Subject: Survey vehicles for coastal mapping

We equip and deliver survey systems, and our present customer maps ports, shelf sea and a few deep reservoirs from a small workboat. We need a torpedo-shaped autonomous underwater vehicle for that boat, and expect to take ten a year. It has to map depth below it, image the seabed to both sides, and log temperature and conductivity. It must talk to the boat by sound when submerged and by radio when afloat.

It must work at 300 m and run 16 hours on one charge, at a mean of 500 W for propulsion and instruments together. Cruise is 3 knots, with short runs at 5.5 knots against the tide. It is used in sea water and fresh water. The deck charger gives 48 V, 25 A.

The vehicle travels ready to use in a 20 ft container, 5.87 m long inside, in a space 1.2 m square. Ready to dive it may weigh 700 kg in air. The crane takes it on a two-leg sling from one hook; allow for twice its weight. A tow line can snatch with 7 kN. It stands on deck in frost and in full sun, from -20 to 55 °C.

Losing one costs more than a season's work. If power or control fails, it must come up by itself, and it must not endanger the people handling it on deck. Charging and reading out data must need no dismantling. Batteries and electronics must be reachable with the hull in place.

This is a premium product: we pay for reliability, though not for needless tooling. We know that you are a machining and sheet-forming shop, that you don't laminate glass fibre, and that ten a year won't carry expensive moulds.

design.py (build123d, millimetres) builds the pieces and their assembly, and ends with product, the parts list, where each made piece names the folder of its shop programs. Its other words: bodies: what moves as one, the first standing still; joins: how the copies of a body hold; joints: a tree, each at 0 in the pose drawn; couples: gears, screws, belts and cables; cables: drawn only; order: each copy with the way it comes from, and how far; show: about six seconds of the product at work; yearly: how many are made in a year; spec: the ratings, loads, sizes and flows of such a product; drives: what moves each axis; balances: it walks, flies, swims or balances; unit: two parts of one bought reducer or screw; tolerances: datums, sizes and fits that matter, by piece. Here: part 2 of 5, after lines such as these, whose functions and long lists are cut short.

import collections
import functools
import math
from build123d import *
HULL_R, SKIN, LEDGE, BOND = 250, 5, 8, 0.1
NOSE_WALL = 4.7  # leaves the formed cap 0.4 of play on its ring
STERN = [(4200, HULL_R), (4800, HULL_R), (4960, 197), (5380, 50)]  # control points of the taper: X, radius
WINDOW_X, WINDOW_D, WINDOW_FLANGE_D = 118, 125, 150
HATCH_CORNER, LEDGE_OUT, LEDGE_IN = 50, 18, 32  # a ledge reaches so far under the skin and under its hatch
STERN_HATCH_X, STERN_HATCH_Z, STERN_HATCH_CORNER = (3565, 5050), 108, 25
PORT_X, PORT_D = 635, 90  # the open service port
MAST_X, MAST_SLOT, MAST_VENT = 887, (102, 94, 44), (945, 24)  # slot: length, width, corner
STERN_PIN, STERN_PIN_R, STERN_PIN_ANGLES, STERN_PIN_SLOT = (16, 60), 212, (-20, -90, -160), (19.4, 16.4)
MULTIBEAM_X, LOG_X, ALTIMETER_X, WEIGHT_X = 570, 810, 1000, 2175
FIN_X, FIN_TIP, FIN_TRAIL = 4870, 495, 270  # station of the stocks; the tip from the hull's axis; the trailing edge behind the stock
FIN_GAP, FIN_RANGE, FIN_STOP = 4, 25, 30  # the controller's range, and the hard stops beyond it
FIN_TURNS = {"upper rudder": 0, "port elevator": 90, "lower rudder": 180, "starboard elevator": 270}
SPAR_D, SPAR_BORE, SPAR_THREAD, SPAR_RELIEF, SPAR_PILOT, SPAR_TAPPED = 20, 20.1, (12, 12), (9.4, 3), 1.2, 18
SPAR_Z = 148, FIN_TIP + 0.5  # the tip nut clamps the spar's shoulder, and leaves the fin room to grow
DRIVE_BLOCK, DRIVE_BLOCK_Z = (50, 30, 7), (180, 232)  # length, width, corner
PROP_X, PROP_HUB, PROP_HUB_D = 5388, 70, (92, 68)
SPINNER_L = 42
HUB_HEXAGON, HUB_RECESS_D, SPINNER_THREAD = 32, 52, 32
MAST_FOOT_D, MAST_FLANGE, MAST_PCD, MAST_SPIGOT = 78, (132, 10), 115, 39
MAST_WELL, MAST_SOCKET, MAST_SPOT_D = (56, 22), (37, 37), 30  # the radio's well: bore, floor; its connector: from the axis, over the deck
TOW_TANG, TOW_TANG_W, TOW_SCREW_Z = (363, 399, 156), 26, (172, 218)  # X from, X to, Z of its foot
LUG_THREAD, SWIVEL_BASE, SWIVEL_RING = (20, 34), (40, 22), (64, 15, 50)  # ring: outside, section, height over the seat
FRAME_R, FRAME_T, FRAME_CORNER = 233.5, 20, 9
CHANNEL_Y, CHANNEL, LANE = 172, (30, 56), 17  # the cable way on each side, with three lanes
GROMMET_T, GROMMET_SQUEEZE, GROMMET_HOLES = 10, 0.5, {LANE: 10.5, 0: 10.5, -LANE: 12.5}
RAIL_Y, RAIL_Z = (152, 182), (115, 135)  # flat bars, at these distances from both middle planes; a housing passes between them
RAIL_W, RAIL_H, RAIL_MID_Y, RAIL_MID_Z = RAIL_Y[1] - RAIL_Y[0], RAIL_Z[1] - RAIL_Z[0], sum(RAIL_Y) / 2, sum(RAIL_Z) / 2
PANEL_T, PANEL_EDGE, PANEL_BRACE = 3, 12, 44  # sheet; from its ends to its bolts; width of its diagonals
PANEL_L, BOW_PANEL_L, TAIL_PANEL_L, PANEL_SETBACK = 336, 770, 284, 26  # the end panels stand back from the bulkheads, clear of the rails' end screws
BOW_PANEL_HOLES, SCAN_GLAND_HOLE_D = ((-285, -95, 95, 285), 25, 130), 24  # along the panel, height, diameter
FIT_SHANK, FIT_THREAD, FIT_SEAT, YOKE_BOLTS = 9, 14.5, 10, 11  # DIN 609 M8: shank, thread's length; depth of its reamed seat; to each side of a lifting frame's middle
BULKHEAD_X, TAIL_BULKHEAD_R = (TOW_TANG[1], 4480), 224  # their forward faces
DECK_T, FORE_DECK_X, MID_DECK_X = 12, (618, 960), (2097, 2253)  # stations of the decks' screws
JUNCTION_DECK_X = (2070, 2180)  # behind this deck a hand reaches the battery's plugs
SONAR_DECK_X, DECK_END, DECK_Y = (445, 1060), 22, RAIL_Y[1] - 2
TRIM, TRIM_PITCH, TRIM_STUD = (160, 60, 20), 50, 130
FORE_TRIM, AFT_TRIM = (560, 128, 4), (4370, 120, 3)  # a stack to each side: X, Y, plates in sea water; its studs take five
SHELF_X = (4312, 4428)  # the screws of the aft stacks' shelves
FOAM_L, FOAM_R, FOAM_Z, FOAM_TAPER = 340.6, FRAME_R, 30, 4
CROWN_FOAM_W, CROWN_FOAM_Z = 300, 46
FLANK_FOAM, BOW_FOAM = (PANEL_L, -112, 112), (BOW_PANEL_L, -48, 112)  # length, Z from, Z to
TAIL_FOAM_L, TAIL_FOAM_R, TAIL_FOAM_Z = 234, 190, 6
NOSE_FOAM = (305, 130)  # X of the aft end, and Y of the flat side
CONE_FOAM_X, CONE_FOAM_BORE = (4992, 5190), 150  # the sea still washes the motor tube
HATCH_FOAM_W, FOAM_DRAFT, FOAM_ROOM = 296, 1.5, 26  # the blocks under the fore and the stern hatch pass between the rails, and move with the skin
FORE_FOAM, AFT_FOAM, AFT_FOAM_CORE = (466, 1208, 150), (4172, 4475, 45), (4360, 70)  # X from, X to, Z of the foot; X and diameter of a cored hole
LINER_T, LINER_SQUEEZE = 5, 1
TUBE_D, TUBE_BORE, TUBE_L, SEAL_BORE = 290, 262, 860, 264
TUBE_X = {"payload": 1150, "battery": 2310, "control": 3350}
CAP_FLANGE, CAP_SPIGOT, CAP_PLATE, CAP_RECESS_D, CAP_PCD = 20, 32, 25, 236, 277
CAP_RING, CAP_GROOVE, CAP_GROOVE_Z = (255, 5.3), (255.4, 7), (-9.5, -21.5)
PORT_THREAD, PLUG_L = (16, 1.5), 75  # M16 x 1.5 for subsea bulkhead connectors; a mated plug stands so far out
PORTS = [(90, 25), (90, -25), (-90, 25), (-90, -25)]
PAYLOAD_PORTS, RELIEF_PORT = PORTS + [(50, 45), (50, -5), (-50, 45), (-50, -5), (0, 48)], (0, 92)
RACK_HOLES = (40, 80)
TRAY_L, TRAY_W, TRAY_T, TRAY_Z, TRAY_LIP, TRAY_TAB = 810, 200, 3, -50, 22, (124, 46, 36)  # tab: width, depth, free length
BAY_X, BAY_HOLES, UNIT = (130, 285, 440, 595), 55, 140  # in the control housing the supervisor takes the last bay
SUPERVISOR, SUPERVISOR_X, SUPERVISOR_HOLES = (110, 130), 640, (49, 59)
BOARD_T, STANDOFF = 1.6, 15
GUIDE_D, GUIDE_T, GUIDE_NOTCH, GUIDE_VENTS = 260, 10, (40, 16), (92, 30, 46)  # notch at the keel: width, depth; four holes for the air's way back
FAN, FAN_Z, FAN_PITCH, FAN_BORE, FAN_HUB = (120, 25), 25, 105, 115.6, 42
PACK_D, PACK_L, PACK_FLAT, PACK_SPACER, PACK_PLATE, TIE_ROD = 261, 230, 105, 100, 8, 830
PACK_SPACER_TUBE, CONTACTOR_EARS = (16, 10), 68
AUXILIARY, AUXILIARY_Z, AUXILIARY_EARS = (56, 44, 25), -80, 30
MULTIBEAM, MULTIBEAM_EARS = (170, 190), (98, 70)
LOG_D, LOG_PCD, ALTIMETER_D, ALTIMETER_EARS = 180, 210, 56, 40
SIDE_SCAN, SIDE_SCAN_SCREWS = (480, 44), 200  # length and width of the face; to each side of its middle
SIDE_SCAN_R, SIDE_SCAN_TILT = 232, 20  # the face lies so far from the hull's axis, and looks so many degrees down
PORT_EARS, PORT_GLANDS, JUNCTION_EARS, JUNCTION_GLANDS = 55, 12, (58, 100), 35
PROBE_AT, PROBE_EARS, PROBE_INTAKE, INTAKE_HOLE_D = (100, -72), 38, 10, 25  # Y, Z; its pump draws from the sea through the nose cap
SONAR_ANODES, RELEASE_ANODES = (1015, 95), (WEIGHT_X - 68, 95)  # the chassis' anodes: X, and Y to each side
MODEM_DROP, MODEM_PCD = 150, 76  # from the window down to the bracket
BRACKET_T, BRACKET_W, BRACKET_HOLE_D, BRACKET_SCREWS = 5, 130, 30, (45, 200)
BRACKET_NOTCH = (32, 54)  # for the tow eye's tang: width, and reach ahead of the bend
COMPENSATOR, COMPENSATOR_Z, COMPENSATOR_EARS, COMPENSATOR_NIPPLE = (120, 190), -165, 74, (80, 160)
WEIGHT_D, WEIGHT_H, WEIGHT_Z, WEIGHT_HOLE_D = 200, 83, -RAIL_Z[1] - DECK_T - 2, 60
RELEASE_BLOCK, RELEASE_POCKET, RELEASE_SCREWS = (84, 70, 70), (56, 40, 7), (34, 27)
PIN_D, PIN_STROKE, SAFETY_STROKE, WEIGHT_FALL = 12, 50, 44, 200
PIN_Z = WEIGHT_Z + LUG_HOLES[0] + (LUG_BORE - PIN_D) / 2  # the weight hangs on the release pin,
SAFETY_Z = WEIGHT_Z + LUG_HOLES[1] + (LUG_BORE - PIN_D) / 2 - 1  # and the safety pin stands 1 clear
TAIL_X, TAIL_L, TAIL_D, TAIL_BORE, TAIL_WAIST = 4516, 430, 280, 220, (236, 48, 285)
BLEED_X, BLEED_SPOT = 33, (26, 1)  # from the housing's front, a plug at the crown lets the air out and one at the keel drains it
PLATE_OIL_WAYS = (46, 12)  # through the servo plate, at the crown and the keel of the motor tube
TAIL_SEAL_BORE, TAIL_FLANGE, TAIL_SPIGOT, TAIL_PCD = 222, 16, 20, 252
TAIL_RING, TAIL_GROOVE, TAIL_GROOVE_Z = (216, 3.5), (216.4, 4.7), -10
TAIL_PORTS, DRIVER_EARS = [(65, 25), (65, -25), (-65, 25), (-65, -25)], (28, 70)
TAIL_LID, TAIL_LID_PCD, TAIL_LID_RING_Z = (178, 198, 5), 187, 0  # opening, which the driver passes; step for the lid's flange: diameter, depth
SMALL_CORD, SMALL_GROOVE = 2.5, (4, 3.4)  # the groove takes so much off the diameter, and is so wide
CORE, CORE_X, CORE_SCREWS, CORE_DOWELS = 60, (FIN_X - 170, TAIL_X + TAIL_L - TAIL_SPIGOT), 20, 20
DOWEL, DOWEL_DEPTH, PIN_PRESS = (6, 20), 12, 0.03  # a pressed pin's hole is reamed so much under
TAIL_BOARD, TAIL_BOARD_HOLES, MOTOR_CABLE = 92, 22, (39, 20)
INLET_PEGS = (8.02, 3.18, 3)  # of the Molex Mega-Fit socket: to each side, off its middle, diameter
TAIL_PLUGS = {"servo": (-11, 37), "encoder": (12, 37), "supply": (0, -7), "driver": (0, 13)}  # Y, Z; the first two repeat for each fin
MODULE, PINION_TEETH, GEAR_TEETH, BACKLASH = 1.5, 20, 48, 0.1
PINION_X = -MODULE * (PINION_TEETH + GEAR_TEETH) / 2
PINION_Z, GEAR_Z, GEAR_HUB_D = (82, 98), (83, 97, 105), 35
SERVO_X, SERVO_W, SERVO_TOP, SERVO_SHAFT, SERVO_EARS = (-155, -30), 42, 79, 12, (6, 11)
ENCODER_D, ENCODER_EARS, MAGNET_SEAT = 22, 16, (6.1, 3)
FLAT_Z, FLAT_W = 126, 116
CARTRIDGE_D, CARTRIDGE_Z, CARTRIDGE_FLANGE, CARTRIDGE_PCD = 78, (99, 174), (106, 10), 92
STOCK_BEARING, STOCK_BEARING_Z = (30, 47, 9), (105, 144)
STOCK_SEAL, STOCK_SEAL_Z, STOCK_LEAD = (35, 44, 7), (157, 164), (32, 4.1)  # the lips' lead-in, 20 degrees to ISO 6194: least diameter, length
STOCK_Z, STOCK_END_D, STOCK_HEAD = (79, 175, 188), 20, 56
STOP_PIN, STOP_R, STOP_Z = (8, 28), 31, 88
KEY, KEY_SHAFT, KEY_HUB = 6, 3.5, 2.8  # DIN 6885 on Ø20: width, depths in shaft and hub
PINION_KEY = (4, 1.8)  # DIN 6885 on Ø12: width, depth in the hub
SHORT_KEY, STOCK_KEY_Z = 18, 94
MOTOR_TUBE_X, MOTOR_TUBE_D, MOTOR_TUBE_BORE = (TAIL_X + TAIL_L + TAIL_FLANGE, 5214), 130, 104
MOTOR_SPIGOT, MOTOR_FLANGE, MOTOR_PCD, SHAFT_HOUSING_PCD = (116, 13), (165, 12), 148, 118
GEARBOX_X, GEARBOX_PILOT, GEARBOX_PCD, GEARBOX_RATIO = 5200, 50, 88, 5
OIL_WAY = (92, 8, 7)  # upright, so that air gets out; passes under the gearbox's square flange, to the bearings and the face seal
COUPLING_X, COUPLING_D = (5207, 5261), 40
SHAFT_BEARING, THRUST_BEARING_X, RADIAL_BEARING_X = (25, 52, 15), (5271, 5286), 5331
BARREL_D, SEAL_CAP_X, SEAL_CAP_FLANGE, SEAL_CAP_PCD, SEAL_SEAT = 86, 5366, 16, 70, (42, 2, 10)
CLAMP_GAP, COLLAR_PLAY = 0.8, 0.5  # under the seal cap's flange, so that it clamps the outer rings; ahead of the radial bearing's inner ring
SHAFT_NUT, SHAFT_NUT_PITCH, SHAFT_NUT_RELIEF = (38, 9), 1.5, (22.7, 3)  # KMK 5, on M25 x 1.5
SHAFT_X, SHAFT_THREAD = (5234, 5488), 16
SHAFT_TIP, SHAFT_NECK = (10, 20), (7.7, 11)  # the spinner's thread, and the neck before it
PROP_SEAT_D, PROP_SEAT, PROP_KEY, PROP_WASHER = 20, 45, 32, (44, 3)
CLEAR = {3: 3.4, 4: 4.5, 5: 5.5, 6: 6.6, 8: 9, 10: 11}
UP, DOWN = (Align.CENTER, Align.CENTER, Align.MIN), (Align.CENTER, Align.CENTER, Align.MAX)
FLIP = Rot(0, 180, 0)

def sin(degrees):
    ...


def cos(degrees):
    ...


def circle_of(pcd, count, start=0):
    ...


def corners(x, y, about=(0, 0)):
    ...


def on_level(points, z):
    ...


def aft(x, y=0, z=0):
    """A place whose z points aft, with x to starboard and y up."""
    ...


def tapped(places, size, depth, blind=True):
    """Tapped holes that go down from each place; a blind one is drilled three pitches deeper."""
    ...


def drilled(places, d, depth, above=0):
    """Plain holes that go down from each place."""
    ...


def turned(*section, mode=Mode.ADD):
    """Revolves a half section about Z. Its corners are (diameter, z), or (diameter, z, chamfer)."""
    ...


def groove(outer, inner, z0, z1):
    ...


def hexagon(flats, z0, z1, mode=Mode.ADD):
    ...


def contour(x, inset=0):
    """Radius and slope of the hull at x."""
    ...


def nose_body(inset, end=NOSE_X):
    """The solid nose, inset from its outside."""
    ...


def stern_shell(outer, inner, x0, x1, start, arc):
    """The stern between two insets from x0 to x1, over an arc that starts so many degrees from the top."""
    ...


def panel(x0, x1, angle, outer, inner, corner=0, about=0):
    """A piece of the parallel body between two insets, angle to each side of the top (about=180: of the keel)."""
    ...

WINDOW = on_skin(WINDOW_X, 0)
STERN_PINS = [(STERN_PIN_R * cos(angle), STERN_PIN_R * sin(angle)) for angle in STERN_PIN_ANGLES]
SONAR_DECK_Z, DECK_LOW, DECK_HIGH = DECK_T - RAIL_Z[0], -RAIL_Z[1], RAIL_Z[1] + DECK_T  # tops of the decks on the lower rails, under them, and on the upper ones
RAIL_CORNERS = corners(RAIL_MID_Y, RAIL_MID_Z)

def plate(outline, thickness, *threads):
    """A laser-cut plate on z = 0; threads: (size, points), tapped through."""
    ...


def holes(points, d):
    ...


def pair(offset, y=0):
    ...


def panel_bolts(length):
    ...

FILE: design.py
def braced_outline(length):
    """Four windows leave a cross between the four bolts, and a rim."""
    x, y = length / 2 - PANEL_EDGE, RAIL_MID_Z
    with BuildSketch() as windows:
        Rectangle(2 * (x - PANEL_EDGE), 2 * RAIL_Z[0])
        for side in (-1, 1):
            Rectangle(2 * length, PANEL_BRACE, rotation=side * math.degrees(math.atan2(y, x)), mode=Mode.SUBTRACT)
        fillet(windows.vertices(), 12)
    with BuildSketch() as outline:
        RectangleRounded(length, 2 * RAIL_Z[1], 4)
        add(windows.sketch, mode=Mode.SUBTRACT)
    return outline.sketch


BOW_PANEL_BOLTS = panel_bolts(BOW_PANEL_L) + [(0, -RAIL_MID_Z), (0, RAIL_MID_Z)]
SIDE_SCAN_Z = -SIDE_SCAN_R * sin(SIDE_SCAN_TILT)


def bow_panel_outline():
    """It carries a side-scan array."""
    stations, height, d = BOW_PANEL_HOLES
    with BuildSketch() as outline:
        RectangleRounded(BOW_PANEL_L, 2 * RAIL_Z[1], 4)
        holes([(x, height) for x in stations], d)
        holes([(0, SIDE_SCAN_Z)], SCAN_GLAND_HOLE_D)
        holes(pair(SIDE_SCAN_SCREWS, SIDE_SCAN_Z), CLEAR[6])
    return outline.sketch


def side_panel(outline, bolts):
    """The web between an upper and a lower rail, in one bay. With the panels each side of the chassis is a girder."""
    with BuildPart() as piece:
        extrude(outline, amount=PANEL_T)
        drilled(on_level(bolts, PANEL_T), FIT_SHANK, PANEL_T)
    return piece.part


def make_shear_panel():
    return side_panel(braced_outline(PANEL_L), panel_bolts(PANEL_L))


def make_tail_panel():
    return side_panel(braced_outline(TAIL_PANEL_L), panel_bolts(TAIL_PANEL_L))


def make_bow_panel():
    return side_panel(bow_panel_outline(), BOW_PANEL_BOLTS)


def fore_bulkhead_outline():
    with BuildSketch() as outline:
        Circle(FRAME_R)
        holes(RAIL_CORNERS, CLEAR[10])
        holes(pair(142, 25), 120)
        holes([(0, 55)], 130)
        holes([PROBE_AT], 52)
        holes([(-55, -72)], 94)
        holes(pair(60, -170), 76)
    return outline.sketch


FORE_BULKHEAD_THREADS = [(10, [(0, z) for z in TOW_SCREW_Z]), (8, pair(*BRACKET_SCREWS)), (6, [(PROBE_AT[0] + y, z) for y, z in pair(PROBE_EARS, PROBE_AT[1])])]


def make_fore_bulkhead():
    return plate(fore_bulkhead_outline(), FRAME_T, *FORE_BULKHEAD_THREADS)


def tail_bulkhead_outline():
    with BuildSketch() as outline:
        Circle(TAIL_BULKHEAD_R)
        with Locations(*STERN_PINS):
            Circle(FRAME_R - STERN_PIN_R)
        holes(RAIL_CORNERS, CLEAR[10])
        holes([(0, 0)], 200)
        holes(circle_of(TAIL_PCD, 8, 22.5), CLEAR[8])
        holes([(0, 178), *pair(178)], 56)
    return outline.sketch


TAIL_BULKHEAD_THREADS = [(8, pair(COMPENSATOR_EARS, COMPENSATOR_Z))]


def make_tail_bulkhead():
    blank = plate(tail_bulkhead_outline(), FRAME_T, *TAIL_BULKHEAD_THREADS)
    with BuildPart() as bulkhead:
        add(blank)
        drilled(on_level(STERN_PINS, FRAME_T), STERN_PIN[0] - PIN_PRESS, FRAME_T)
    return bulkhead.part


def deck_blank(x0, x1):
    """Decks reach from rail to rail; their x is the station."""
    with Locations(((x0 + x1) / 2, 0)):
        RectangleRounded(x1 - x0, 2 * DECK_Y, 10)


def deck_screws(stations):
    return [(x, side * RAIL_MID_Y) for x in stations for side in (-1, 1)]


def across(x, offset):
    return [(x, -offset), (x, offset)]


def about(x, points):
    return [(x + dx, y) for dx, y in points]


def trim_studs(stack):
    return corners(TRIM_PITCH / 2, stack[1], (stack[0], 0))


MULTIBEAM_HOLES, LOG_HOLES = corners(*MULTIBEAM_EARS, (MULTIBEAM_X, 0)), about(LOG_X, circle_of(LOG_PCD, 4, 45))
ALTIMETER_HOLES = across(ALTIMETER_X, ALTIMETER_EARS)
MAST_HOLES, PORT_HOLES = about(MAST_X, circle_of(MAST_PCD, 6, 30)), across(PORT_X, PORT_EARS)
JUNCTION_X = sum(JUNCTION_DECK_X) / 2
RELEASE_HOLES, JUNCTION_HOLES = corners(*RELEASE_SCREWS, (WEIGHT_X, 0)), corners(*JUNCTION_EARS, (JUNCTION_X, 0))
SONAR_ANODE_HOLES, RELEASE_ANODE_HOLES = across(*SONAR_ANODES), across(*RELEASE_ANODES)
SONAR_DECK_THREADS = [(8, trim_studs(FORE_TRIM) + SONAR_ANODE_HOLES), (6, MULTIBEAM_HOLES + LOG_HOLES + ALTIMETER_HOLES)]
MAST_DECK_THREADS = [(6, MAST_HOLES + PORT_HOLES)]
RELEASE_DECK_THREADS = [(8, deck_screws(MID_DECK_X) + RELEASE_ANODE_HOLES), (6, RELEASE_HOLES)]
JUNCTION_DECK_THREADS = [(6, JUNCTION_HOLES)]
SHELF_THREADS = [(8, pair(TRIM_PITCH / 2, AFT_TRIM[1]) + [(x - AFT_TRIM[0], RAIL_MID_Y) for x in SHELF_X])]


def sonar_deck_outline():
    """It slides out through the nose on the lower rails, with its sensors still aligned."""
    with BuildSketch() as outline:
        deck_blank(*SONAR_DECK_X)
        holes(deck_screws(FORE_DECK_X), CLEAR[8])
        with Locations((MULTIBEAM_X, 0)):
            RectangleRounded(MULTIBEAM[0] + 4, MULTIBEAM[1] + 4, 12, mode=Mode.SUBTRACT)
        holes([(LOG_X, 0)], LOG_D + 4)
        holes([(ALTIMETER_X, 0)], ALTIMETER_D + 2)
    return outline.sketch


def mast_deck_outline():
    with BuildSketch() as outline:
        deck_blank(FORE_DECK_X[0] - DECK_END, FORE_DECK_X[1] + DECK_END)
        holes(deck_screws(FORE_DECK_X), CLEAR[8])
        holes([(PORT_X, 0)], 50)
        with Locations(((PORT_X + MAST_X) / 2 - 10, 0)):
            RectangleRounded(110, 240, 25, mode=Mode.SUBTRACT)
    return outline.sketch


def release_deck_outline():
    """The weight's lug passes the middle hole with room to swing, so that it falls clear at any pitch."""
    with BuildSketch() as outline:
        deck_blank(MID_DECK_X[0] - DECK_END, MID_DECK_X[1] + DECK_END)
        holes([(WEIGHT_X, 0)], WEIGHT_HOLE_D)
        holes(across(WEIGHT_X + 52, 95), 64)
    return outline.sketch


def junction_deck_outline():
    with BuildSketch() as outline:
        deck_blank(JUNCTION_DECK_X[0] - DECK_END, JUNCTION_DECK_X[1] + DECK_END)
        holes(deck_screws(JUNCTION_DECK_X), CLEAR[8])
        with Locations((JUNCTION_X, 0)):
            RectangleRounded(104, 160, 15, mode=Mode.SUBTRACT)
    return outline.sketch


def make_sonar_deck():
    return plate(sonar_deck_outline(), DECK_T, *SONAR_DECK_THREADS)


def make_mast_deck():
    return plate(mast_deck_outline(), DECK_T, *MAST_DECK_THREADS)


def make_release_deck():
    return plate(release_deck_outline(), DECK_T, *RELEASE_DECK_THREADS)


def make_junction_deck():
    return plate(junction_deck_outline(), DECK_T, *JUNCTION_DECK_THREADS)


def trim_outline():
    with BuildSketch() as outline:
        RectangleRounded(*TRIM[:2], 6)
        holes(pair(TRIM_PITCH / 2), CLEAR[8])
    return outline.sketch


def make_trim_weight():
    """1.5 kg; stacked on two studs, through the fore or the stern hatch."""
    return plate(trim_outline(), TRIM[2])


def shelf_outline():
    inner = AFT_TRIM[1] - TRIM[1] / 2
    with BuildSketch() as outline:
        with Locations((0, (inner + DECK_Y) / 2)):
            RectangleRounded(TRIM[0], DECK_Y - inner, 10)
    return outline.sketch


def make_trim_shelf():
    """Hangs under a lower rail, beside the compensator."""
    return plate(shelf_outline(), DECK_T, *SHELF_THREADS)


FOAM_SEAT_R = TUBE_D / 2 + 0.2


def foam_taper(length, radius, foot, front=FOAM_TAPER):
    with BuildSketch(Plane.YZ) as side:
        Polygon((foot, -length / 2), (radius + 1, front - length / 2), (radius + 1, length / 2 - FOAM_TAPER), (foot, length / 2), align=None)
    return side.sketch


def foam_section(*side):
    """Between a housing and the hull, and between two sides alike, given by their corners from the foot upward."""
    with BuildSketch() as section:
        Polygon(*side, *[(-x, y) for x, y in side[::-1]], align=None)
        Circle(FOAM_R, mode=Mode.INTERSECT)
        Circle(FOAM_SEAT_R, mode=Mode.SUBTRACT)
        fillet(section.vertices().filter_by(lambda vertex: vertex.Y > side[0][1] + 1 and abs(vertex.X) > 1), 4)
    return section.sketch


def make_buoyancy_block():
    """Cast foam, trapped between two frames, two rails and a housing. It is drawn along y, with draft on its ends and steps."""
    (inner, outer), step = RAIL_Y, RAIL_Z[0]
    with BuildPart() as block:
        extrude(foam_section((outer - 0.5, FOAM_Z), (outer - 2.5, step), (inner - 5, step), (inner - 8, HULL_R)), amount=FOAM_L / 2, both=True)
        extrude(foam_taper(FOAM_L, FOAM_R, FOAM_Z), amount=FOAM_R, both=True, mode=Mode.INTERSECT)
    return block.part


def make_crown_block():
    """Cast foam over the battery housing. Its square end is bonded to a bridge, with which it lifts out between the rails."""
    with BuildPart() as block:
        extrude(foam_section((CROWN_FOAM_W / 2, CROWN_FOAM_Z), (CROWN_FOAM_W / 2 - FOAM_TAPER, HULL_R)), amount=FOAM_L / 2, both=True)
        extrude(foam_taper(FOAM_L, FOAM_R, CROWN_FOAM_Z, 0), amount=FOAM_R, both=True, mode=Mode.INTERSECT)
    return block.part


PANEL_FACE = RAIL_Y[1] + PANEL_T


def panel_block(length, low, high):
    """Cast foam, bonded on a side panel between its bolts. Its origin is on the hull's axis, and z points outboard."""
    with BuildPart() as block:
        with BuildSketch(Plane.XY.offset(PANEL_FACE + BOND)):
            with Locations((0, (low + high) / 2)):
                RectangleRounded(length, high - low, 6)
        extrude(amount=HULL_R - PANEL_FACE, taper=FOAM_DRAFT)
        Cylinder(FOAM_R, 2 * length, rotation=(0, 90, 0), mode=Mode.INTERSECT)
    return block.part


def make_flank_block():
    return panel_block(*FLANK_FOAM)


def make_bow_block():
    """Over the side-scan array, out of its beam."""
    return panel_block(*BOW_FOAM)


def make_nose_block():
    """Cast foam, bonded in each cheek of the nose cap. Its origin is the tip of the nose, and z points outboard."""
    (end, foot), inside = NOSE_FOAM, nose_body(NOSE_WALL + BOND)
    with BuildPart() as block:
        add(inside)
        split(bisect_by=Plane.XY.offset(foot))
        split(bisect_by=Plane((end, 0, foot), z_dir=(-cos(FOAM_DRAFT), 0, -sin(FOAM_DRAFT))))
    return block.part


def make_cone_block():
    """Cast foam, bonded in each half of the stern round the motor tube, and stepped to clear the ledge. Its origin is on the hull's axis."""
    (x0, x1), step = CONE_FOAM_X, STERN_HATCH_X[1] + LEDGE_OUT + 4
    line = lambda a, b, inset: [(contour(x, inset)[0], x - (x0 + x1) / 2) for x in (a, (a + b) / 2, b)]
    front, back = line(x0 - 1, step, SKIN + LEDGE + 2), line(step + 2, x1 + 1, SKIN + BOND)
    with BuildPart() as block:
        with BuildSketch(Plane.XZ):
            with BuildLine():
                ThreePointArc(front)
                Line(front[-1], back[0])
                ThreePointArc(back)
                Polyline(back[-1], (CONE_FOAM_BORE / 2, back[-1][1]), (CONE_FOAM_BORE / 2, front[0][1]), front[0])
            make_face()
        revolve(axis=Axis.Z, revolution_arc=180)
        extrude(foam_taper(x1 - x0, front[0][0], TAIL_FOAM_Z), amount=HULL_R, both=True, mode=Mode.INTERSECT)
    return block.part


TAIL_FOAM_SEAT_R = TAIL_WAIST[0] / 2 + BOND


def make_tail_block():
    """Cast foam, bonded over and under the tail housing's waist; it lifts the stern, which the drives make heavy."""
    with BuildPart() as block:
        Cylinder(TAIL_FOAM_R, TAIL_FOAM_L)
        Cylinder(TAIL_FOAM_SEAT_R, TAIL_FOAM_L, mode=Mode.SUBTRACT)
        extrude(foam_taper(TAIL_FOAM_L, TAIL_FOAM_R, TAIL_FOAM_Z), amount=TAIL_FOAM_R, both=True, mode=Mode.INTERSECT)
    return block.part


def hatch_block_blank(x0, x1, foot):
    """Foam under a hatch, which comes off with it; its x is the station. It is cast foot down, with draft all round."""
    with BuildPart() as blank:
        with BuildSketch(Plane.XY.offset(foot)):
            with Locations(((x0 + x1) / 2, 0)):
                RectangleRounded(x1 - x0, HATCH_FOAM_W, 12)
        extrude(amount=HULL_R - foot, taper=FOAM_DRAFT)
        add(stern_shell(-80, SKIN + BOND, x0 - 5, STERN[1][0], -80, 160), mode=Mode.SUBTRACT)
    return blank.part


def hollow(x, length, width, foot, top, corner=None):
    """A room that the mould's core forms, from the foot upward."""
    with BuildSketch(Plane.XY.offset(foot)) as shape:
        with Locations((x, 0)):
            Circle(width / 2) if length == width else RectangleRounded(length, width, corner or 10)
    extrude(shape.sketch, amount=top - foot, taper=FOAM_DRAFT)


def fore_block_hollows():
    """For the service port, the mast with its plug, and the vent."""
    foot = FORE_FOAM[2]
    with BuildPart() as hollows:
        hollow(PORT_X, PORT_D + FOAM_ROOM, PORT_D + FOAM_ROOM, foot, HULL_R)
        hollow(PORT_X, 24 + FOAM_ROOM, 2 * PORT_EARS + 40, foot, foot + 17)
        hollow(MAST_X, MAST_SLOT[1] + FOAM_ROOM, MAST_SLOT[1] + FOAM_ROOM, foot, HULL_R)
        hollow(MAST_X, MAST_FLANGE[0] + FOAM_ROOM, MAST_FLANGE[0] + FOAM_ROOM, foot, foot + 17)
        hollow(MAST_X + 100, 140, 44, foot, DECK_HIGH + MAST_SOCKET[1] + 20)
        hollow(MAST_VENT[0], MAST_VENT[1] + 10, MAST_VENT[1] + 10, foot, HULL_R)
    return hollows.part


def aft_block_hollows():
    """For the control housing's end, and a core that lets the thick part cure evenly."""
    (x0, x1, foot), (core_x, core_d) = AFT_FOAM, AFT_FOAM_CORE
    with BuildPart() as hollows:
        hollow(x0, 2 * (TUBE_X["control"] + TUBE_L + CAP_FLANGE + 16 - x0), 2 * HATCH_FOAM_W, foot, TUBE_D / 2 + 3)
        hollow(core_x, core_d, core_d, foot, HULL_R)
    return hollows.part


def hatch_block(size, hollows):
    blank = hatch_block_blank(*size)
    with BuildPart() as block:
        add(blank)
        add(hollows, mode=Mode.SUBTRACT)
    return block.part


def make_fore_block():
    return hatch_block(FORE_FOAM, fore_block_hollows())


def make_aft_block():
    return hatch_block(AFT_FOAM, aft_block_hollows())


def grommet_outline():
    """Each cable goes in through a slit, which shuts as the frame's halves squeeze the grommet."""
    with BuildSketch() as outline:
        RectangleRounded(*(size + 2 * GROMMET_SQUEEZE for size in CHANNEL), FRAME_CORNER + GROMMET_SQUEEZE)
        for lane, d in GROMMET_HOLES.items():
            holes([(0, lane)], d)
            with Locations((0, lane)):
                Rectangle(CHANNEL[0], 1, align=(Align.MIN, Align.CENTER), mode=Mode.SUBTRACT)
    return outline.sketch


def make_grommet():
    return plate(grommet_outline(), GROMMET_T)


LINER_INSET = HULL_R - TUBE_D / 2 - BOND - LINER_T


def make_clamp_liner():
    """A strip glued once round a housing; its axis is x."""
    return panel(-FRAME_T / 2, FRAME_T / 2, 179, LINER_INSET, LINER_INSET + LINER_T)


MODEM = WINDOW * Pos(0, 0, -MODEM_DROP)
BRACKET_SLOPE, BRACKET_LEAD, BRACKET_TOP = contour(WINDOW_X)[1], 58, BRACKET_SCREWS[1] + 14
BRACKET_KNEE = (BULKHEAD_X[0] - BRACKET_T - MODEM.position.X) / cos(BRACKET_SLOPE)  # from the modem's axis to the bend
BRACKET_RISE = BRACKET_TOP - MODEM.position.Z - BRACKET_KNEE * sin(BRACKET_SLOPE)


def make_nose_bracket():
    """Holds the modem under the window. Its origin is the modem's seat."""
    up = Vector(sin(BRACKET_SLOPE), cos(BRACKET_SLOPE))
    knee = Vector(BRACKET_KNEE, 0)
    with BuildPart() as bracket:
        with BuildSketch(Plane.XZ):
            with BuildLine():
                FilletPolyline((-BRACKET_LEAD, 0), knee, knee + up * BRACKET_RISE, radius=1.5 * BRACKET_T)
                offset(amount=BRACKET_T, side=Side.RIGHT)
            make_face()
        extrude(amount=BRACKET_W / 2, both=True)
        with Locations((BRACKET_KNEE - BRACKET_NOTCH[1], 0)):
            Box(100, BRACKET_NOTCH[0], 100, align=(Align.MIN, Align.CENTER, Align.CENTER), mode=Mode.SUBTRACT)
        drilled([Pos()], BRACKET_HOLE_D, BRACKET_T)
        drilled(on_level(circle_of(MODEM_PCD, 4, 45), 0), CLEAR[6], BRACKET_T)
        drilled([MODEM.inverse() * place for place in BRACKET_SEATS], CLEAR[8], BRACKET_T)
    return bracket.part


BRACKET_SEATS = [aft(BULKHEAD_X[0] - BRACKET_T, y, z) * FLIP for y, z in pair(*BRACKET_SCREWS)]


# ==== Weight release

PULLER_SEAT = Pos(0, -RELEASE_BLOCK[1] / 2, PIN_Z - DECK_LOW) * Rot(90, 0, 0)
SAFETY_SEAT = Pos(0, RELEASE_BLOCK[1] / 2, SAFETY_Z - DECK_LOW) * Rot(-90, 0, 0)


def make_release_block():
    """Each pin crosses its pocket and bears in both cheeks."""
    length, width, height = RELEASE_BLOCK
    with BuildPart() as block:
        Box(length, width, height, align=UP)
        with BuildSketch():
            RectangleRounded(*RELEASE_POCKET)
        extrude(amount=height, mode=Mode.SUBTRACT)
        drilled(on_level(corners(*RELEASE_SCREWS), height), CLEAR[6], height)
        drilled([PULLER_SEAT, SAFETY_SEAT], PIN_D + 0.3, width)
        tapped([PULLER_SEAT, SAFETY_SEAT], 20, (width - RELEASE_POCKET[1]) / 2, blind=False)
    return block.part


def make_drop_weight():
    with BuildPart() as weight:
        turned((0, -WEIGHT_H), (WEIGHT_D, -WEIGHT_H, 12), (WEIGHT_D, 0, 3), (0, 0))
        tapped([Pos()], LUG_THREAD[0], LUG_THREAD[1] + 4)
    return weight.part


# ==== Pressure housings

CAP_SCREW_HOLES, CAP_FLOOR = circle_of(CAP_PCD, 8, 22.5), CAP_FLANGE - CAP_PLATE
CAP_EYE_HOLE = Pos(0, TUBE_D / 2, CAP_FLANGE / 2) * Rot(-90, 0, 0)  # at the crown, for a DIN 580 M8 eye bolt by which a housing or rack is hoisted


def ends(points, length):
    """Places on both ends of a tube that stands on z = 0."""
    return [FLIP * place for place in on_level(points, 0)] + on_level(points, length)


def lead_in(bore, z, way, length=3):
    """Corners of a mouth with 20 degrees of lead for an O-ring; way: from the mouth into the bore."""
    return [(bore + round(0.73 * length, 1), z), (bore, z + way * length)]


def sealed_tube(outside, bore, seal_bore, seal_length, length):
    mouth = lambda z, way: [*lead_in(seal_bore, z, way), (seal_bore, z + way * seal_length), (bore, z + way * (seal_length + 2))]
    turned((outside, 0, 0.5), (outside, length, 0.5), *mouth(length, -1), *mouth(0, 1)[::-1])


def make_housing_tube():
    with BuildPart() as tube:
        sealed_tube(TUBE_D, TUBE_BORE, SEAL_BORE, CAP_SPIGOT + 2, TUBE_L)
        tapped(ends(CAP_SCREW_HOLES, TUBE_L), 6, 17)
    return tube.part


def end_cap(ports):
    """Its origin is on the tube's end, and z points out."""
    spigot = SEAL_BORE - 0.12
    with BuildPart() as cap:
        turned((0, CAP_FLOOR), (CAP_RECESS_D, CAP_FLOOR, 3), (CAP_RECESS_D, -CAP_SPIGOT, 1), (spigot, -CAP_SPIGOT, 1), (spigot, 0), (TUBE_D, 0, 0.5), (TUBE_D, CAP_FLANGE, 0.5), (0, CAP_FLANGE))
        for z in CAP_GROOVE_Z:
            groove(TUBE_D, CAP_GROOVE[0], z - CAP_GROOVE[1] / 2, z + CAP_GROOVE[1] / 2)
        drilled(on_level(CAP_SCREW_HOLES, CAP_FLANGE), CLEAR[6], CAP_FLANGE)
        tapped([CAP_EYE_HOLE], 8, 16)
        if ports:
            tapped(on_level([*ports, RELIEF_PORT], CAP_FLANGE), PORT_THREAD[0], CAP_PLATE, blind=False)
            tapped([Pos(0, 0, CAP_FLANGE)], 8, 16)
            tapped([place * FLIP for place in on_level(corners(*RACK_HOLES), CAP_FLOOR)], 8, 16)
    return cap.part


def make_plain_cap():
    return end_cap([])


def make_port_cap():
    return end_cap(PORTS)


def make_payload_cap():
    return end_cap(PAYLOAD_PORTS)


BAY_SCREW_HOLES = [corners(BAY_HOLES, BAY_HOLES, (x, 0)) for x in BAY_X]
STANDOFF_HOLES = corners(*SUPERVISOR_HOLES, (SUPERVISOR_X, 0))
TAB_HOLE_Z = -RACK_HOLES[1] - TRAY_Z


def make_tray():
    """A floor on z = 0 with a lip along each side and a tab at each end, all folded down."""
    tab_w, tab_h, free = TRAY_TAB
    with BuildPart() as tray:
        extrude(Plane.XZ * folded_channel(0, TRAY_L, tab_h), amount=tab_w / 2, both=True)
        extrude(Plane.YZ.offset(TRAY_L / 2) * folded_channel(-TRAY_W / 2, TRAY_W / 2, TRAY_LIP), amount=TRAY_L / 2 - free, both=True)
        drilled(on_level(sum(BAY_SCREW_HOLES, []), 0), CLEAR[5], TRAY_T)
        drilled(on_level(STANDOFF_HOLES, 0), CLEAR[3], TRAY_T)
        drilled([aft(TRAY_L, y, z) for y, z in pair(RACK_HOLES[0], TAB_HOLE_Z)], CLEAR[8], TRAY_L)
    return tray.part


def folded_channel(x0, x1, depth):
    with BuildSketch() as channel:
        with Locations(((x0 + x1) / 2, -depth)):
            RectangleRounded(x1 - x0, 2 * depth, 2 * TRAY_T)
            RectangleRounded(x1 - x0 - 2 * TRAY_T, 2 * (depth - TRAY_T), TRAY_T, mode=Mode.SUBTRACT)
        split(bisect_by=Plane.ZX.offset(-depth))
    return channel.sketch


def guide_outline():
    with BuildSketch() as outline:
        Circle(GUIDE_D / 2)
        holes([(0, FAN_Z)], FAN_BORE)
        holes(corners(*GUIDE_VENTS[:2]), GUIDE_VENTS[2])
        with Locations((0, -GUIDE_D / 2)):
            RectangleRounded(GUIDE_NOTCH[0], 2 * GUIDE_NOTCH[1], 4, mode=Mode.SUBTRACT)
        holes(pair(RACK_HOLES[0], -RACK_HOLES[1]), CLEAR[8])
    return outline.sketch


FAN_HOLES = corners(FAN_PITCH / 2, FAN_PITCH / 2, (0, FAN_Z))
GUIDE_THREADS = [(4, FAN_HOLES)]


def make_guide_disc():
    """Carries the tray's far end and the fan, which drives the air over the units and back along the tube's cold wall.
    Water passes its notch to either leak probe."""
    return plate(guide_outline(), GUIDE_T, *GUIDE_THREADS)


def pack_outline():
    """Flat on top, where the cables run."""
    with BuildSketch() as outline:
        Circle(PACK_D / 2)
        split(bisect_by=Plane.ZX.offset(PACK_FLAT), keep=Keep.BOTTOM)
        holes(corners(*RACK_HOLES), CLEAR[8])
    return outline.sketch


AUXILIARY_HOLES = [(0, AUXILIARY_Z + y) for _, y in across(0, AUXILIARY_EARS)]
PACK_PLATE_THREADS = [(5, pair(CONTACTOR_EARS) + AUXILIARY_HOLES)]


def make_pack_plate():
    return plate(pack_outline(), PACK_PLATE, *PACK_PLATE_THREADS)


def sleeve(outside, bore, length, edge=0.5):
    with BuildPart() as piece:
        turned((bore, 0, edge), (outside, 0, edge), (outside, length, edge), (bore, length, edge))
    return piece.part


def make_pack_spacer():
    return ring(*PACK_SPACER_TUBE, PACK_SPACER)

def ring(outside, bore, length):
    with BuildPart() as piece:
        Cylinder(outside / 2, length, align=UP)
        Cylinder(bore / 2, length, align=UP, mode=Mode.SUBTRACT)
    return piece.part


def board(size, hole_offsets):
    with BuildPart() as piece:
        Box(*size, BOARD_T, align=UP)
        drilled(on_level(corners(*hole_offsets), BOARD_T), 3.2, BOARD_T)
    return piece.part


def make_supervisor_board():
    return board(SUPERVISOR, SUPERVISOR_HOLES)


def make_tail_board():
    across, behind, peg = INLET_PEGS
    with BuildPart() as piece:
        add(board((TAIL_BOARD, TAIL_BOARD), (TAIL_BOARD_HOLES, TAIL_BOARD_HOLES)))
        drilled(on_level([(side * across, TAIL_PLUGS["supply"][1] - behind) for side in (1, -1)], BOARD_T), peg, BOARD_T)
    return piece.part


# ==== Tail housing

TAIL_SCREW_HOLES, CARTRIDGE_HOLES = circle_of(TAIL_PCD, 8, 22.5), circle_of(CARTRIDGE_PCD, 4, 45)
FIN_FRAMES = [Pos(FIN_X, 0, 0) * Rot(turn, 0, 0) for turn in FIN_TURNS.values()]  # z along each stock, x aft
TAIL_FLATS = [aft(TAIL_X).inverse() * frame * Pos(0, 0, FLAT_Z) for frame in FIN_FRAMES]
BLEED_SEATS = [aft(TAIL_X).inverse() * Rot(turn, 0, 0) * Pos(TAIL_X + BLEED_X, 0, TAIL_D / 2 - BLEED_SPOT[1]) for turn in (0, 180)]


def small_groove(bore, z):
    """For a 2.5 mm O-ring on a spigot."""
    groove(bore + 1, bore - SMALL_GROOVE[0], z - SMALL_GROOVE[1] / 2, z + SMALL_GROOVE[1] / 2)


def make_tail_housing():
    with BuildPart() as housing:
        sealed_tube(TAIL_D, TAIL_BORE, TAIL_SEAL_BORE, TAIL_SPIGOT + 2, TAIL_L)
        groove(TAIL_D + 1, *TAIL_WAIST)
        tapped(ends(TAIL_SCREW_HOLES, TAIL_L), 8, 21)
        with Locations(*TAIL_FLATS):
            Box(FLAT_W, TAIL_D, 30, align=UP, mode=Mode.SUBTRACT)
            Cone(CARTRIDGE_D / 2, CARTRIDGE_D / 2 + 1, 1, align=DOWN, mode=Mode.SUBTRACT)
        drilled(TAIL_FLATS, CARTRIDGE_D, 30)
        tapped([flat * place for flat in TAIL_FLATS for place in on_level(CARTRIDGE_HOLES, 0)], 5, 12)
        drilled(BLEED_SEATS, BLEED_SPOT[0], 0, above=5)
        tapped(BLEED_SEATS, PORT_THREAD[0], (TAIL_D - TAIL_BORE) / 2 + 1, blind=False)
    return housing.part


def tail_cap(*middle):
    """Its origin is on the housing's end, and z points out. middle: the section's corners from the outer face to the inner one."""
    spigot = TAIL_SEAL_BORE - 0.12
    turned((spigot, -TAIL_SPIGOT, 1), (spigot, 0), (TAIL_D, 0, 0.5), (TAIL_D, TAIL_FLANGE, 0.5), *middle)
    groove(TAIL_D, TAIL_GROOVE[0], TAIL_GROOVE_Z - TAIL_GROOVE[1] / 2, TAIL_GROOVE_Z + TAIL_GROOVE[1] / 2)
    drilled(on_level(TAIL_SCREW_HOLES, TAIL_FLANGE), CLEAR[8], TAIL_FLANGE)


TAIL_FLOOR, MOTOR_FLOOR = TAIL_FLANGE - CAP_PLATE, TAIL_FLANGE - MOTOR_SPIGOT[1] - 1


TAIL_LID_HOLES, TAIL_LID_SEAT = circle_of(TAIL_LID_PCD, 8, 22.5), TAIL_FLANGE - TAIL_LID[2]


def make_tail_port_cap():
    """Its ports are in its lid."""
    bore, step_d, _ = TAIL_LID
    with BuildPart() as cap:
        tail_cap((step_d, TAIL_FLANGE), (step_d, TAIL_LID_SEAT), *lead_in(bore, TAIL_LID_SEAT, -1, 2), (bore, TAIL_FLOOR), (196, TAIL_FLOOR, 3), (196, -TAIL_SPIGOT, 1))
        tapped(on_level(TAIL_LID_HOLES, TAIL_LID_SEAT), 4, 10)
    return cap.part


def make_tail_lid():
    """Carries the motor driver, and comes off forward through the tail bulkhead. It has the cap's origin."""
    bore, step_d, step = TAIL_LID
    spigot, flange_d = bore - 0.08, step_d - 0.6
    with BuildPart() as lid:
        turned((0, TAIL_FLOOR), (spigot, TAIL_FLOOR, 1), (spigot, TAIL_LID_SEAT), (flange_d, TAIL_LID_SEAT), (flange_d, TAIL_FLANGE, 0.5), (0, TAIL_FLANGE))
        small_groove(bore, TAIL_LID_RING_Z)
        drilled(on_level(TAIL_LID_HOLES, TAIL_FLANGE), CLEAR[4], step)
        tapped(on_level(TAIL_PORTS, TAIL_FLANGE), PORT_THREAD[0], CAP_PLATE, blind=False)
        tapped([Pos(0, 0, TAIL_FLANGE)], 8, 16)
        tapped([place * FLIP for place in on_level(corners(*DRIVER_EARS), TAIL_FLOOR)], 5, 12)
    return lid.part


CORE_SCREW_HOLES, CORE_DOWEL_HOLES = corners(CORE_SCREWS, CORE_SCREWS), across(0, CORE_DOWELS)
MOTOR_SCREW_HOLES, SHAFT_HOUSING_HOLES = circle_of(MOTOR_PCD, 6), circle_of(SHAFT_HOUSING_PCD, 6)
MOTOR_CABLE_HOLES, MOTOR_CABLE_D = [MOTOR_CABLE, (-MOTOR_CABLE[0], -MOTOR_CABLE[1])], 14


def make_servo_plate():
    """The tail housing's aft cap: it carries the servo core inside and the motor tube outside."""
    with BuildPart() as cap:
        tail_cap(*lead_in(MOTOR_SPIGOT[0], TAIL_FLANGE, -1, 2), (MOTOR_SPIGOT[0], MOTOR_FLOOR), (0, MOTOR_FLOOR), (0, -TAIL_SPIGOT))
        tapped(on_level(MOTOR_SCREW_HOLES, TAIL_FLANGE), 6, 15)
        drilled(on_level(CORE_SCREW_HOLES, MOTOR_FLOOR), CLEAR[6], 30)
        drilled([place * FLIP for place in on_level(CORE_DOWEL_HOLES, -TAIL_SPIGOT)], DOWEL[0] + 0.1, DOWEL_DEPTH)
        drilled(on_level(MOTOR_CABLE_HOLES, MOTOR_FLOOR), MOTOR_CABLE_D, 30)
        drilled(on_level(across(0, PLATE_OIL_WAYS[0]), MOTOR_FLOOR), PLATE_OIL_WAYS[1], 30)
    return cap.part


SERVO_HOLES = [(x, side * SERVO_EARS[1]) for x in (SERVO_X[0] - SERVO_EARS[0], SERVO_X[1] + SERVO_EARS[0]) for side in (-1, 1)]
CORE_FACES = [aft(CORE_X[0]).inverse() * frame * Pos(0, 0, CORE / 2) for frame in FIN_FRAMES]


def make_servo_core():
    length = CORE_X[1] - CORE_X[0]
    with BuildPart() as core:
        Box(CORE, CORE, length, align=UP)
        for face in CORE_FACES:
            tapped([face * place for place in on_level(SERVO_HOLES, 0)], 5, 12)
            tapped([face * place for place in on_level(across(0, ENCODER_EARS), 0)], 4, 8)
            drilled([face * Pos(PINION_X, 0)], DOWEL[0] - PIN_PRESS, DOWEL_DEPTH)
        tapped([FLIP * place for place in on_level(corners(TAIL_BOARD_HOLES, TAIL_BOARD_HOLES), 0)], 3, 7)
        tapped(on_level(CORE_SCREW_HOLES, length), 6, 15)
        drilled(on_level(CORE_DOWEL_HOLES, length), DOWEL[0] - PIN_PRESS, DOWEL_DEPTH)
    return core.part


# ==== Fin drive; these pieces have their origin on the hull's axis

CARTRIDGE_RING_Z, STOP_HOLE = FLAT_Z - 8, STOP_Z + STOP_PIN[1] - CARTRIDGE_Z[0] + 1


def make_cartridge():
    """Holds a stock's two bearings and two seals, all in one bore from its inner end; the seat is N7.
    The room between the seals is packed with grease, so that no air in it takes the sea's pressure."""
    (low, high), (flange_d, flange), seat, seal = CARTRIDGE_Z, CARTRIDGE_FLANGE, STOCK_BEARING[1] - 0.02, STOCK_SEAL[1]
    shoulder, lip, spigot = STOCK_BEARING_Z[1] + STOCK_BEARING[2], STOCK_SEAL_Z[1] + STOCK_SEAL[2], CARTRIDGE_D - 0.08
    with BuildPart() as cartridge:
        turned((seat, low, 0.5), (spigot, low, 1), (spigot, FLAT_Z), (flange_d, FLAT_Z, 0.5), (flange_d, FLAT_Z + flange, 0.5), (58, FLAT_Z + flange), (58, high, 2), (STOCK_SEAL[0] + 2, high), (STOCK_SEAL[0] + 2, lip), (seal, lip), (seal, shoulder, 0.5), (seat, shoulder))
        small_groove(CARTRIDGE_D, CARTRIDGE_RING_Z)
        groove(49.5, 0, STOCK_BEARING_Z[0] - 1.85, STOCK_BEARING_Z[0])  # DIN 472
        drilled(on_level(CARTRIDGE_HOLES, FLAT_Z + flange), CLEAR[5], flange)
        drilled([Pos(STOP_R, 0, low) * FLIP], STOP_PIN[0] - PIN_PRESS, STOP_HOLE)
    return cartridge.part


def key_place(z, turn=0):
    """On the floor of a keyway in a Ø20 seat about Z, with x along the seat."""
    return Rot(0, 0, turn) * Plane((PROP_SEAT_D / 2 - KEY_SHAFT, 0, z), x_dir=(0, 0, 1), z_dir=(1, 0, 0)).location


def keyway(place, length):
    with BuildSketch(Plane(place)) as slot:
        SlotOverall(length, KEY)
    extrude(slot.sketch, amount=KEY, mode=Mode.SUBTRACT)


def keyed_bore(d, width, depth, turn=0):
    with BuildSketch() as bore:
        Circle(d / 2)
        Rectangle(d / 2 + depth, width, align=(Align.MIN, Align.CENTER), rotation=turn)
    extrude(bore.sketch, amount=500, both=True, mode=Mode.SUBTRACT)


STOCK_KEY = key_place(STOCK_KEY_Z, 180)


def make_stock():
    (low, neck, high), end, journal, land = STOCK_Z, STOCK_END_D - 0.02, STOCK_BEARING[0], STOCK_SEAL[0]
    step, shoulder = STOCK_BEARING_Z[0] + 0.3, STOCK_BEARING_Z[1] + STOCK_BEARING[2]
    with BuildPart() as stock:
        turned((0, low), (end, low, 0.5), (end, step), (journal, step, 0.5), (journal, shoulder), (STOCK_LEAD[0], shoulder), (land, shoulder + STOCK_LEAD[1]), (land, neck), (STOCK_HEAD, neck, 0.5), (STOCK_HEAD, high, 0.5), (SPAR_BORE, high), (SPAR_BORE, SPAR_Z[0]), (0, SPAR_Z[0]))
        groove(journal, 19, GEAR_Z[0] - 1.3, GEAR_Z[0])  # DIN 471
        tapped([Pos(0, 0, SPAR_Z[0])], SPAR_THREAD[0], SPAR_TAPPED)
        drilled([Pos(0, 0, low) * FLIP], *MAGNET_SEAT)
        keyway(STOCK_KEY, SHORT_KEY)
        with Locations((0, 0, DRIVE_BLOCK_Z[0])):
            Box(2 * STOCK_HEAD, DRIVE_BLOCK[1] + 0.1, 20, align=UP, mode=Mode.SUBTRACT)
    return stock.part


def make_stock_sleeve():
    return sleeve(35, STOCK_BEARING[0] + 0.1, STOCK_BEARING_Z[1] - STOCK_BEARING_Z[0] - STOCK_BEARING[2], 0.3)


def gear_outline(teeth, turn=0):
    """Involute teeth of 20 degrees; one of them points along x, unless turned."""
    pitch = MODULE * teeth / 2
    base, root, tip = pitch * cos(20), pitch - 1.25 * MODULE, pitch + MODULE
    involute = lambda r: math.degrees(math.sqrt(max(r / base, 1) ** 2 - 1) - math.acos(min(base / r, 1)))
    half = lambda r: math.degrees((math.pi * MODULE - 2 * BACKLASH) / 4 / pitch) + involute(pitch) - involute(r)
    radii = [root + (tip - root) * k / 5 for k in range(6)]
    point = lambda r, angle: (r * cos(angle), r * sin(angle))
    with BuildSketch() as outline:
        with BuildLine():
            for middle in (turn + k * 360 / teeth for k in range(teeth)):
                for side in (-1, 1):
                    Spline([point(r, middle + side * half(r)) for r in radii])
                RadiusArc(point(tip, middle - half(tip)), point(tip, middle + half(tip)), -tip)
                RadiusArc(point(root, middle + half(root)), point(root, middle + 360 / teeth - half(root)), -root)
        make_face()
    return outline.sketch


def stop_notch():
    """Its flanks meet the stop pin at FIN_STOP to each side."""
    with BuildSketch() as notch:
        apex = -STOP_PIN[0] / 2 / sin(FIN_STOP)
        Polygon((apex, 0), (apex + 70 * cos(FIN_STOP), -70 * sin(FIN_STOP)), (apex + 70 * cos(FIN_STOP), 70 * sin(FIN_STOP)), align=None)
        Circle(STOP_R - 6, mode=Mode.SUBTRACT)
        fillet(notch.vertices().group_by(Axis.X)[0], 4.5)
    return notch.sketch


def make_stock_gear():
    low, high, hub = GEAR_Z
    with BuildPart() as gear:
        extrude(Pos(0, 0, low) * gear_outline(GEAR_TEETH, 180 / GEAR_TEETH), amount=high - low, dir=(0, 0, 1))
        turned((0, high), (GEAR_HUB_D, high), (GEAR_HUB_D, hub, 0.5), (0, hub))
        extrude(stop_notch(), amount=hub, dir=(0, 0, 1), mode=Mode.SUBTRACT)
        keyed_bore(STOCK_END_D, KEY, KEY_HUB, 180)
        with Locations((0, 0, hub)):
            Cone(STOCK_END_D / 2, STOCK_END_D / 2 + 0.5, 0.5, align=DOWN, mode=Mode.SUBTRACT)
    return gear.part


def make_pinion():
    with BuildPart() as pinion:
        extrude(Pos(0, 0, PINION_Z[0]) * gear_outline(PINION_TEETH), amount=PINION_Z[1] - PINION_Z[0], dir=(0, 0, 1))
        keyed_bore(SERVO_SHAFT, *PINION_KEY)
    return pinion.part


SPAR_RELIEF_Z = SPAR_Z[0] - SPAR_RELIEF[1], SPAR_Z[1] + SPAR_PILOT
SPAR_ENDS = SPAR_RELIEF_Z[0] - SPAR_THREAD[1], SPAR_RELIEF_Z[1] + SPAR_RELIEF[1] + SPAR_THREAD[1]


def make_spar():
    """Bright bar, h9. One end screws into the stock; the other centres a washer on its pilot and takes the tip nut."""
    (low, high), (root, tip), thread = SPAR_Z, SPAR_ENDS, SPAR_THREAD[0]
    with BuildPart() as spar:
        turned((0, root), (thread, root, 1.2), (thread, low), (SPAR_D, low, 0.5), (SPAR_D, high, 0.5), (thread, high), (thread, tip, 1.2), (0, tip))
        for z in SPAR_RELIEF_Z:
            groove(SPAR_D, SPAR_RELIEF[0], z, z + SPAR_RELIEF[1])
    return spar.part


def make_drive_block():
    """Lies in the stock's slot and in the fin's pocket, and carries the torque between them."""
    with BuildPart() as block:
        with BuildSketch(Plane.XY.offset(DRIVE_BLOCK_Z[0])):
            RectangleRounded(*DRIVE_BLOCK)
            Circle(SPAR_D / 2 + 0.1, mode=Mode.SUBTRACT)
        extrude(amount=DRIVE_BLOCK_Z[1] - DRIVE_BLOCK_Z[0])
    return block.part


# ==== Shaft line; z points aft

SHAFT_HOUSING_SPIGOT, SHAFT_HOUSING_FLANGE = (MOTOR_TUBE_BORE + 1, MOTOR_TUBE_X[1] - GEARBOX_X), 14
GEARBOX_HOLES, SEAL_CAP_HOLES = circle_of(GEARBOX_PCD, 4, 45), circle_of(SEAL_CAP_PCD, 6)
SEAL_CAP_SPIGOT, BARREL_L = SEAL_CAP_X - RADIAL_BEARING_X - SHAFT_BEARING[2], SEAL_CAP_X - CLAMP_GAP - MOTOR_TUBE_X[1]
MOTOR_RING_Z, SHAFT_HOUSING_RING_Z, SEAL_CAP_RING_Z = -7.5, -7.5, -9


def make_motor_tube():
    length, (spigot, depth), (flange_d, flange), (bore, seat) = MOTOR_TUBE_X[1] - MOTOR_TUBE_X[0], MOTOR_SPIGOT, MOTOR_FLANGE, SHAFT_HOUSING_SPIGOT
    with BuildPart() as tube:
        outside = [(spigot - 0.08, -depth, 1), (spigot - 0.08, 0), (flange_d, 0, 0.5), (flange_d, flange, 0.5), (MOTOR_TUBE_D, flange), (MOTOR_TUBE_D, length, 0.5)]
        turned((MOTOR_TUBE_BORE, -depth), *outside, *lead_in(bore, length, -1, 2), (bore, length - seat - 2), (MOTOR_TUBE_BORE, length - seat - 3))
        small_groove(spigot, MOTOR_RING_Z)
        drilled(on_level(MOTOR_SCREW_HOLES, flange), CLEAR[6], flange)
        tapped(on_level(SHAFT_HOUSING_HOLES, length), 6, 15)
    return tube.part


def make_shaft_housing():
    """Its origin is on the motor tube's end. All three bearings lie in one bore from the aft end."""
    (spigot, depth), seat = SHAFT_HOUSING_SPIGOT, SHAFT_BEARING[1]
    length, shoulder = BARREL_L, THRUST_BEARING_X[0] - MOTOR_TUBE_X[1]
    with BuildPart() as housing:
        outside = [(spigot - 0.08, -depth, 1), (spigot - 0.08, 0), (MOTOR_TUBE_D, 0, 0.5), (MOTOR_TUBE_D, SHAFT_HOUSING_FLANGE, 0.5), (BARREL_D, SHAFT_HOUSING_FLANGE, 3), (BARREL_D, length, 0.5)]
        turned((GEARBOX_PILOT, -depth, 0.5), *outside, *lead_in(seat, length, -1, 2), (seat, shoulder), (45, shoulder), (45, shoulder - 6), (GEARBOX_PILOT, shoulder - 6))
        small_groove(spigot, SHAFT_HOUSING_RING_Z)
        drilled(on_level(SHAFT_HOUSING_HOLES, SHAFT_HOUSING_FLANGE), CLEAR[6], SHAFT_HOUSING_FLANGE)
        with BuildSketch(Plane.XY.offset(-depth)):
            SlotOverall(*OIL_WAY[:2], rotation=90)
        extrude(amount=OIL_WAY[2], mode=Mode.SUBTRACT)
        tapped([place * FLIP for place in on_level(GEARBOX_HOLES, -depth)], 5, 14)
        tapped(on_level(SEAL_CAP_HOLES, length), 5, 12)
    return housing.part


def make_seal_cap():
    """Clamps the outer rings with its spigot, and holds the face seal's seat."""
    spigot, (seat, z0, z1) = SHAFT_BEARING[1] - 0.06, SEAL_SEAT
    with BuildPart() as cap:
        turned((44, -SEAL_CAP_SPIGOT, 0.3), (spigot, -SEAL_CAP_SPIGOT, 0.5), (spigot, 0), (BARREL_D, 0, 0.5), (BARREL_D, SEAL_CAP_FLANGE, 1), (27, SEAL_CAP_FLANGE), (27, z1), (seat, z1), (seat, z0), (44, z0 - 2))
        small_groove(SHAFT_BEARING[1], SEAL_CAP_RING_Z)
        drilled(on_level(SEAL_CAP_HOLES, SEAL_CAP_FLANGE), CLEAR[5], SEAL_CAP_FLANGE)
        drilled(on_level(SEAL_CAP_HOLES, SEAL_CAP_FLANGE), 10, 6)
    return cap.part


def make_bearing_spacer():
    return sleeve(SHAFT_BEARING[1] - 0.1, 45, RADIAL_BEARING_X - THRUST_BEARING_X[1] - SHAFT_BEARING[2], 0.3)


NECK_X = SHAFT_X[1] - SHAFT_TIP[1] - SHAFT_NECK[1]
SHAFT_STEPS = [x - SHAFT_X[0] for x in (COUPLING_X[1] + 1, THRUST_BEARING_X[0], THRUST_BEARING_X[1] + SHAFT_BEARING[2], RADIAL_BEARING_X - COLLAR_PLAY, PROP_X - PROP_WASHER[1], PROP_X + PROP_SEAT - 4, NECK_X, SHAFT_X[1])]
COUPLING_KEY, PROPELLER_KEY = key_place(14), key_place(PROP_X + PROP_KEY / 2 + 2 - SHAFT_X[0])


def make_propeller_shaft():
    """Its origin is its forward end."""
    step, nut, collar, collar_end, shoulder, seat_end, neck, end = SHAFT_STEPS
    seat, journal = PROP_SEAT_D - 0.04, SHAFT_BEARING[0]
    with BuildPart() as shaft:
        turned((0, 0), (seat, 0, 0.5), (seat, step), (journal, step, 1), (journal, collar), (31, collar, 0.3), (31, collar_end, 0.3), (journal, collar_end), (journal, shoulder, 0.8), (seat, shoulder), (seat, seat_end, 0.5), (SHAFT_THREAD, seat_end), (SHAFT_THREAD, neck, 1.2), (SHAFT_TIP[0], neck), (SHAFT_TIP[0], end, 1), (0, end))
        groove(30, SHAFT_NUT_RELIEF[0], nut - 1, nut - 1 + SHAFT_NUT_RELIEF[1])
        groove(30, 13, seat_end, seat_end + 4)
        groove(30, SHAFT_NECK[0], neck, neck + SHAFT_NECK[1])
        keyway(COUPLING_KEY, SHORT_KEY)
        keyway(PROPELLER_KEY, PROP_KEY)
    return shaft.part


COUPLING_SCREW = Pos(-PROP_SEAT_D / 2 - 8, 0, 12) * Rot(0, -90, 0)


def make_coupling():
    with BuildPart() as coupling:
        add(sleeve(COUPLING_D, PROP_SEAT_D, COUPLING_X[1] - COUPLING_X[0]))
        keyed_bore(PROP_SEAT_D, KEY, KEY_HUB)
        tapped([COUPLING_SCREW * Pos(0, 0, 3)], 6, 13, blind=False)
    return coupling.part


def make_thrust_washer():
    return ring(PROP_WASHER[0], PROP_SEAT_D + 0.5, PROP_WASHER[1])


def make_hub_sleeve():
    """Takes the key's torque and the locknut's pull, which the nylon hub would creep under."""
    with BuildPart() as piece:
        hexagon(HUB_HEXAGON, 0, PROP_SEAT)
        keyed_bore(PROP_SEAT_D, KEY, KEY_HUB)
    return piece.part


SPINNER_SCREW_L = 20
SPINNER_SCREW = Pos(SHAFT_NECK[0] / 2 + SPINNER_SCREW_L, 0, 6.5) * Rot(0, 90, 0)
SPINNER_HOLE = SPINNER_SCREW * Pos(0, 0, (PROP_HUB_D[1] - SHAFT_NECK[0]) / 2 - SPINNER_SCREW_L)


def make_spinner():
    """Screws onto the shaft's tip. Its set screw bears in the neck behind that thread, so it can't run off."""
    r = PROP_HUB_D[1] / 2
    with BuildPart() as spinner:
        with BuildSketch(Plane.XZ):
            with BuildLine():
                nose = CenterArc((0, SPINNER_L - 22), 22, 90, -52)
                Polyline(nose @ 1, (r, 10), (r, 0), (0, 0), nose @ 0)
            make_face()
        revolve(axis=Axis.Z)
        tapped([FLIP], SHAFT_TIP[0], SPINNER_THREAD)
        tapped([SPINNER_HOLE], 6, r - 2, blind=False)
    return spinner.part


# ==== Standard parts, to their catalogue sizes

HEAD = {3: 5.5, 4: 7, 5: 8.5, 6: 10, 8: 13, 10: 16}
SOCKET = {3: 2.5, 4: 3, 5: 4, 6: 5, 8: 6, 10: 8}


@functools.cache
def cap_screw(size, length):
    with BuildPart() as screw:
        turned((0, -length), (size, -length, 0.1 * size), (size, 0), (HEAD[size], 0), (HEAD[size], size, 0.1 * size), (0, size))
        hexagon(SOCKET[size], 0.45 * size, size, Mode.SUBTRACT)
    return screw.part
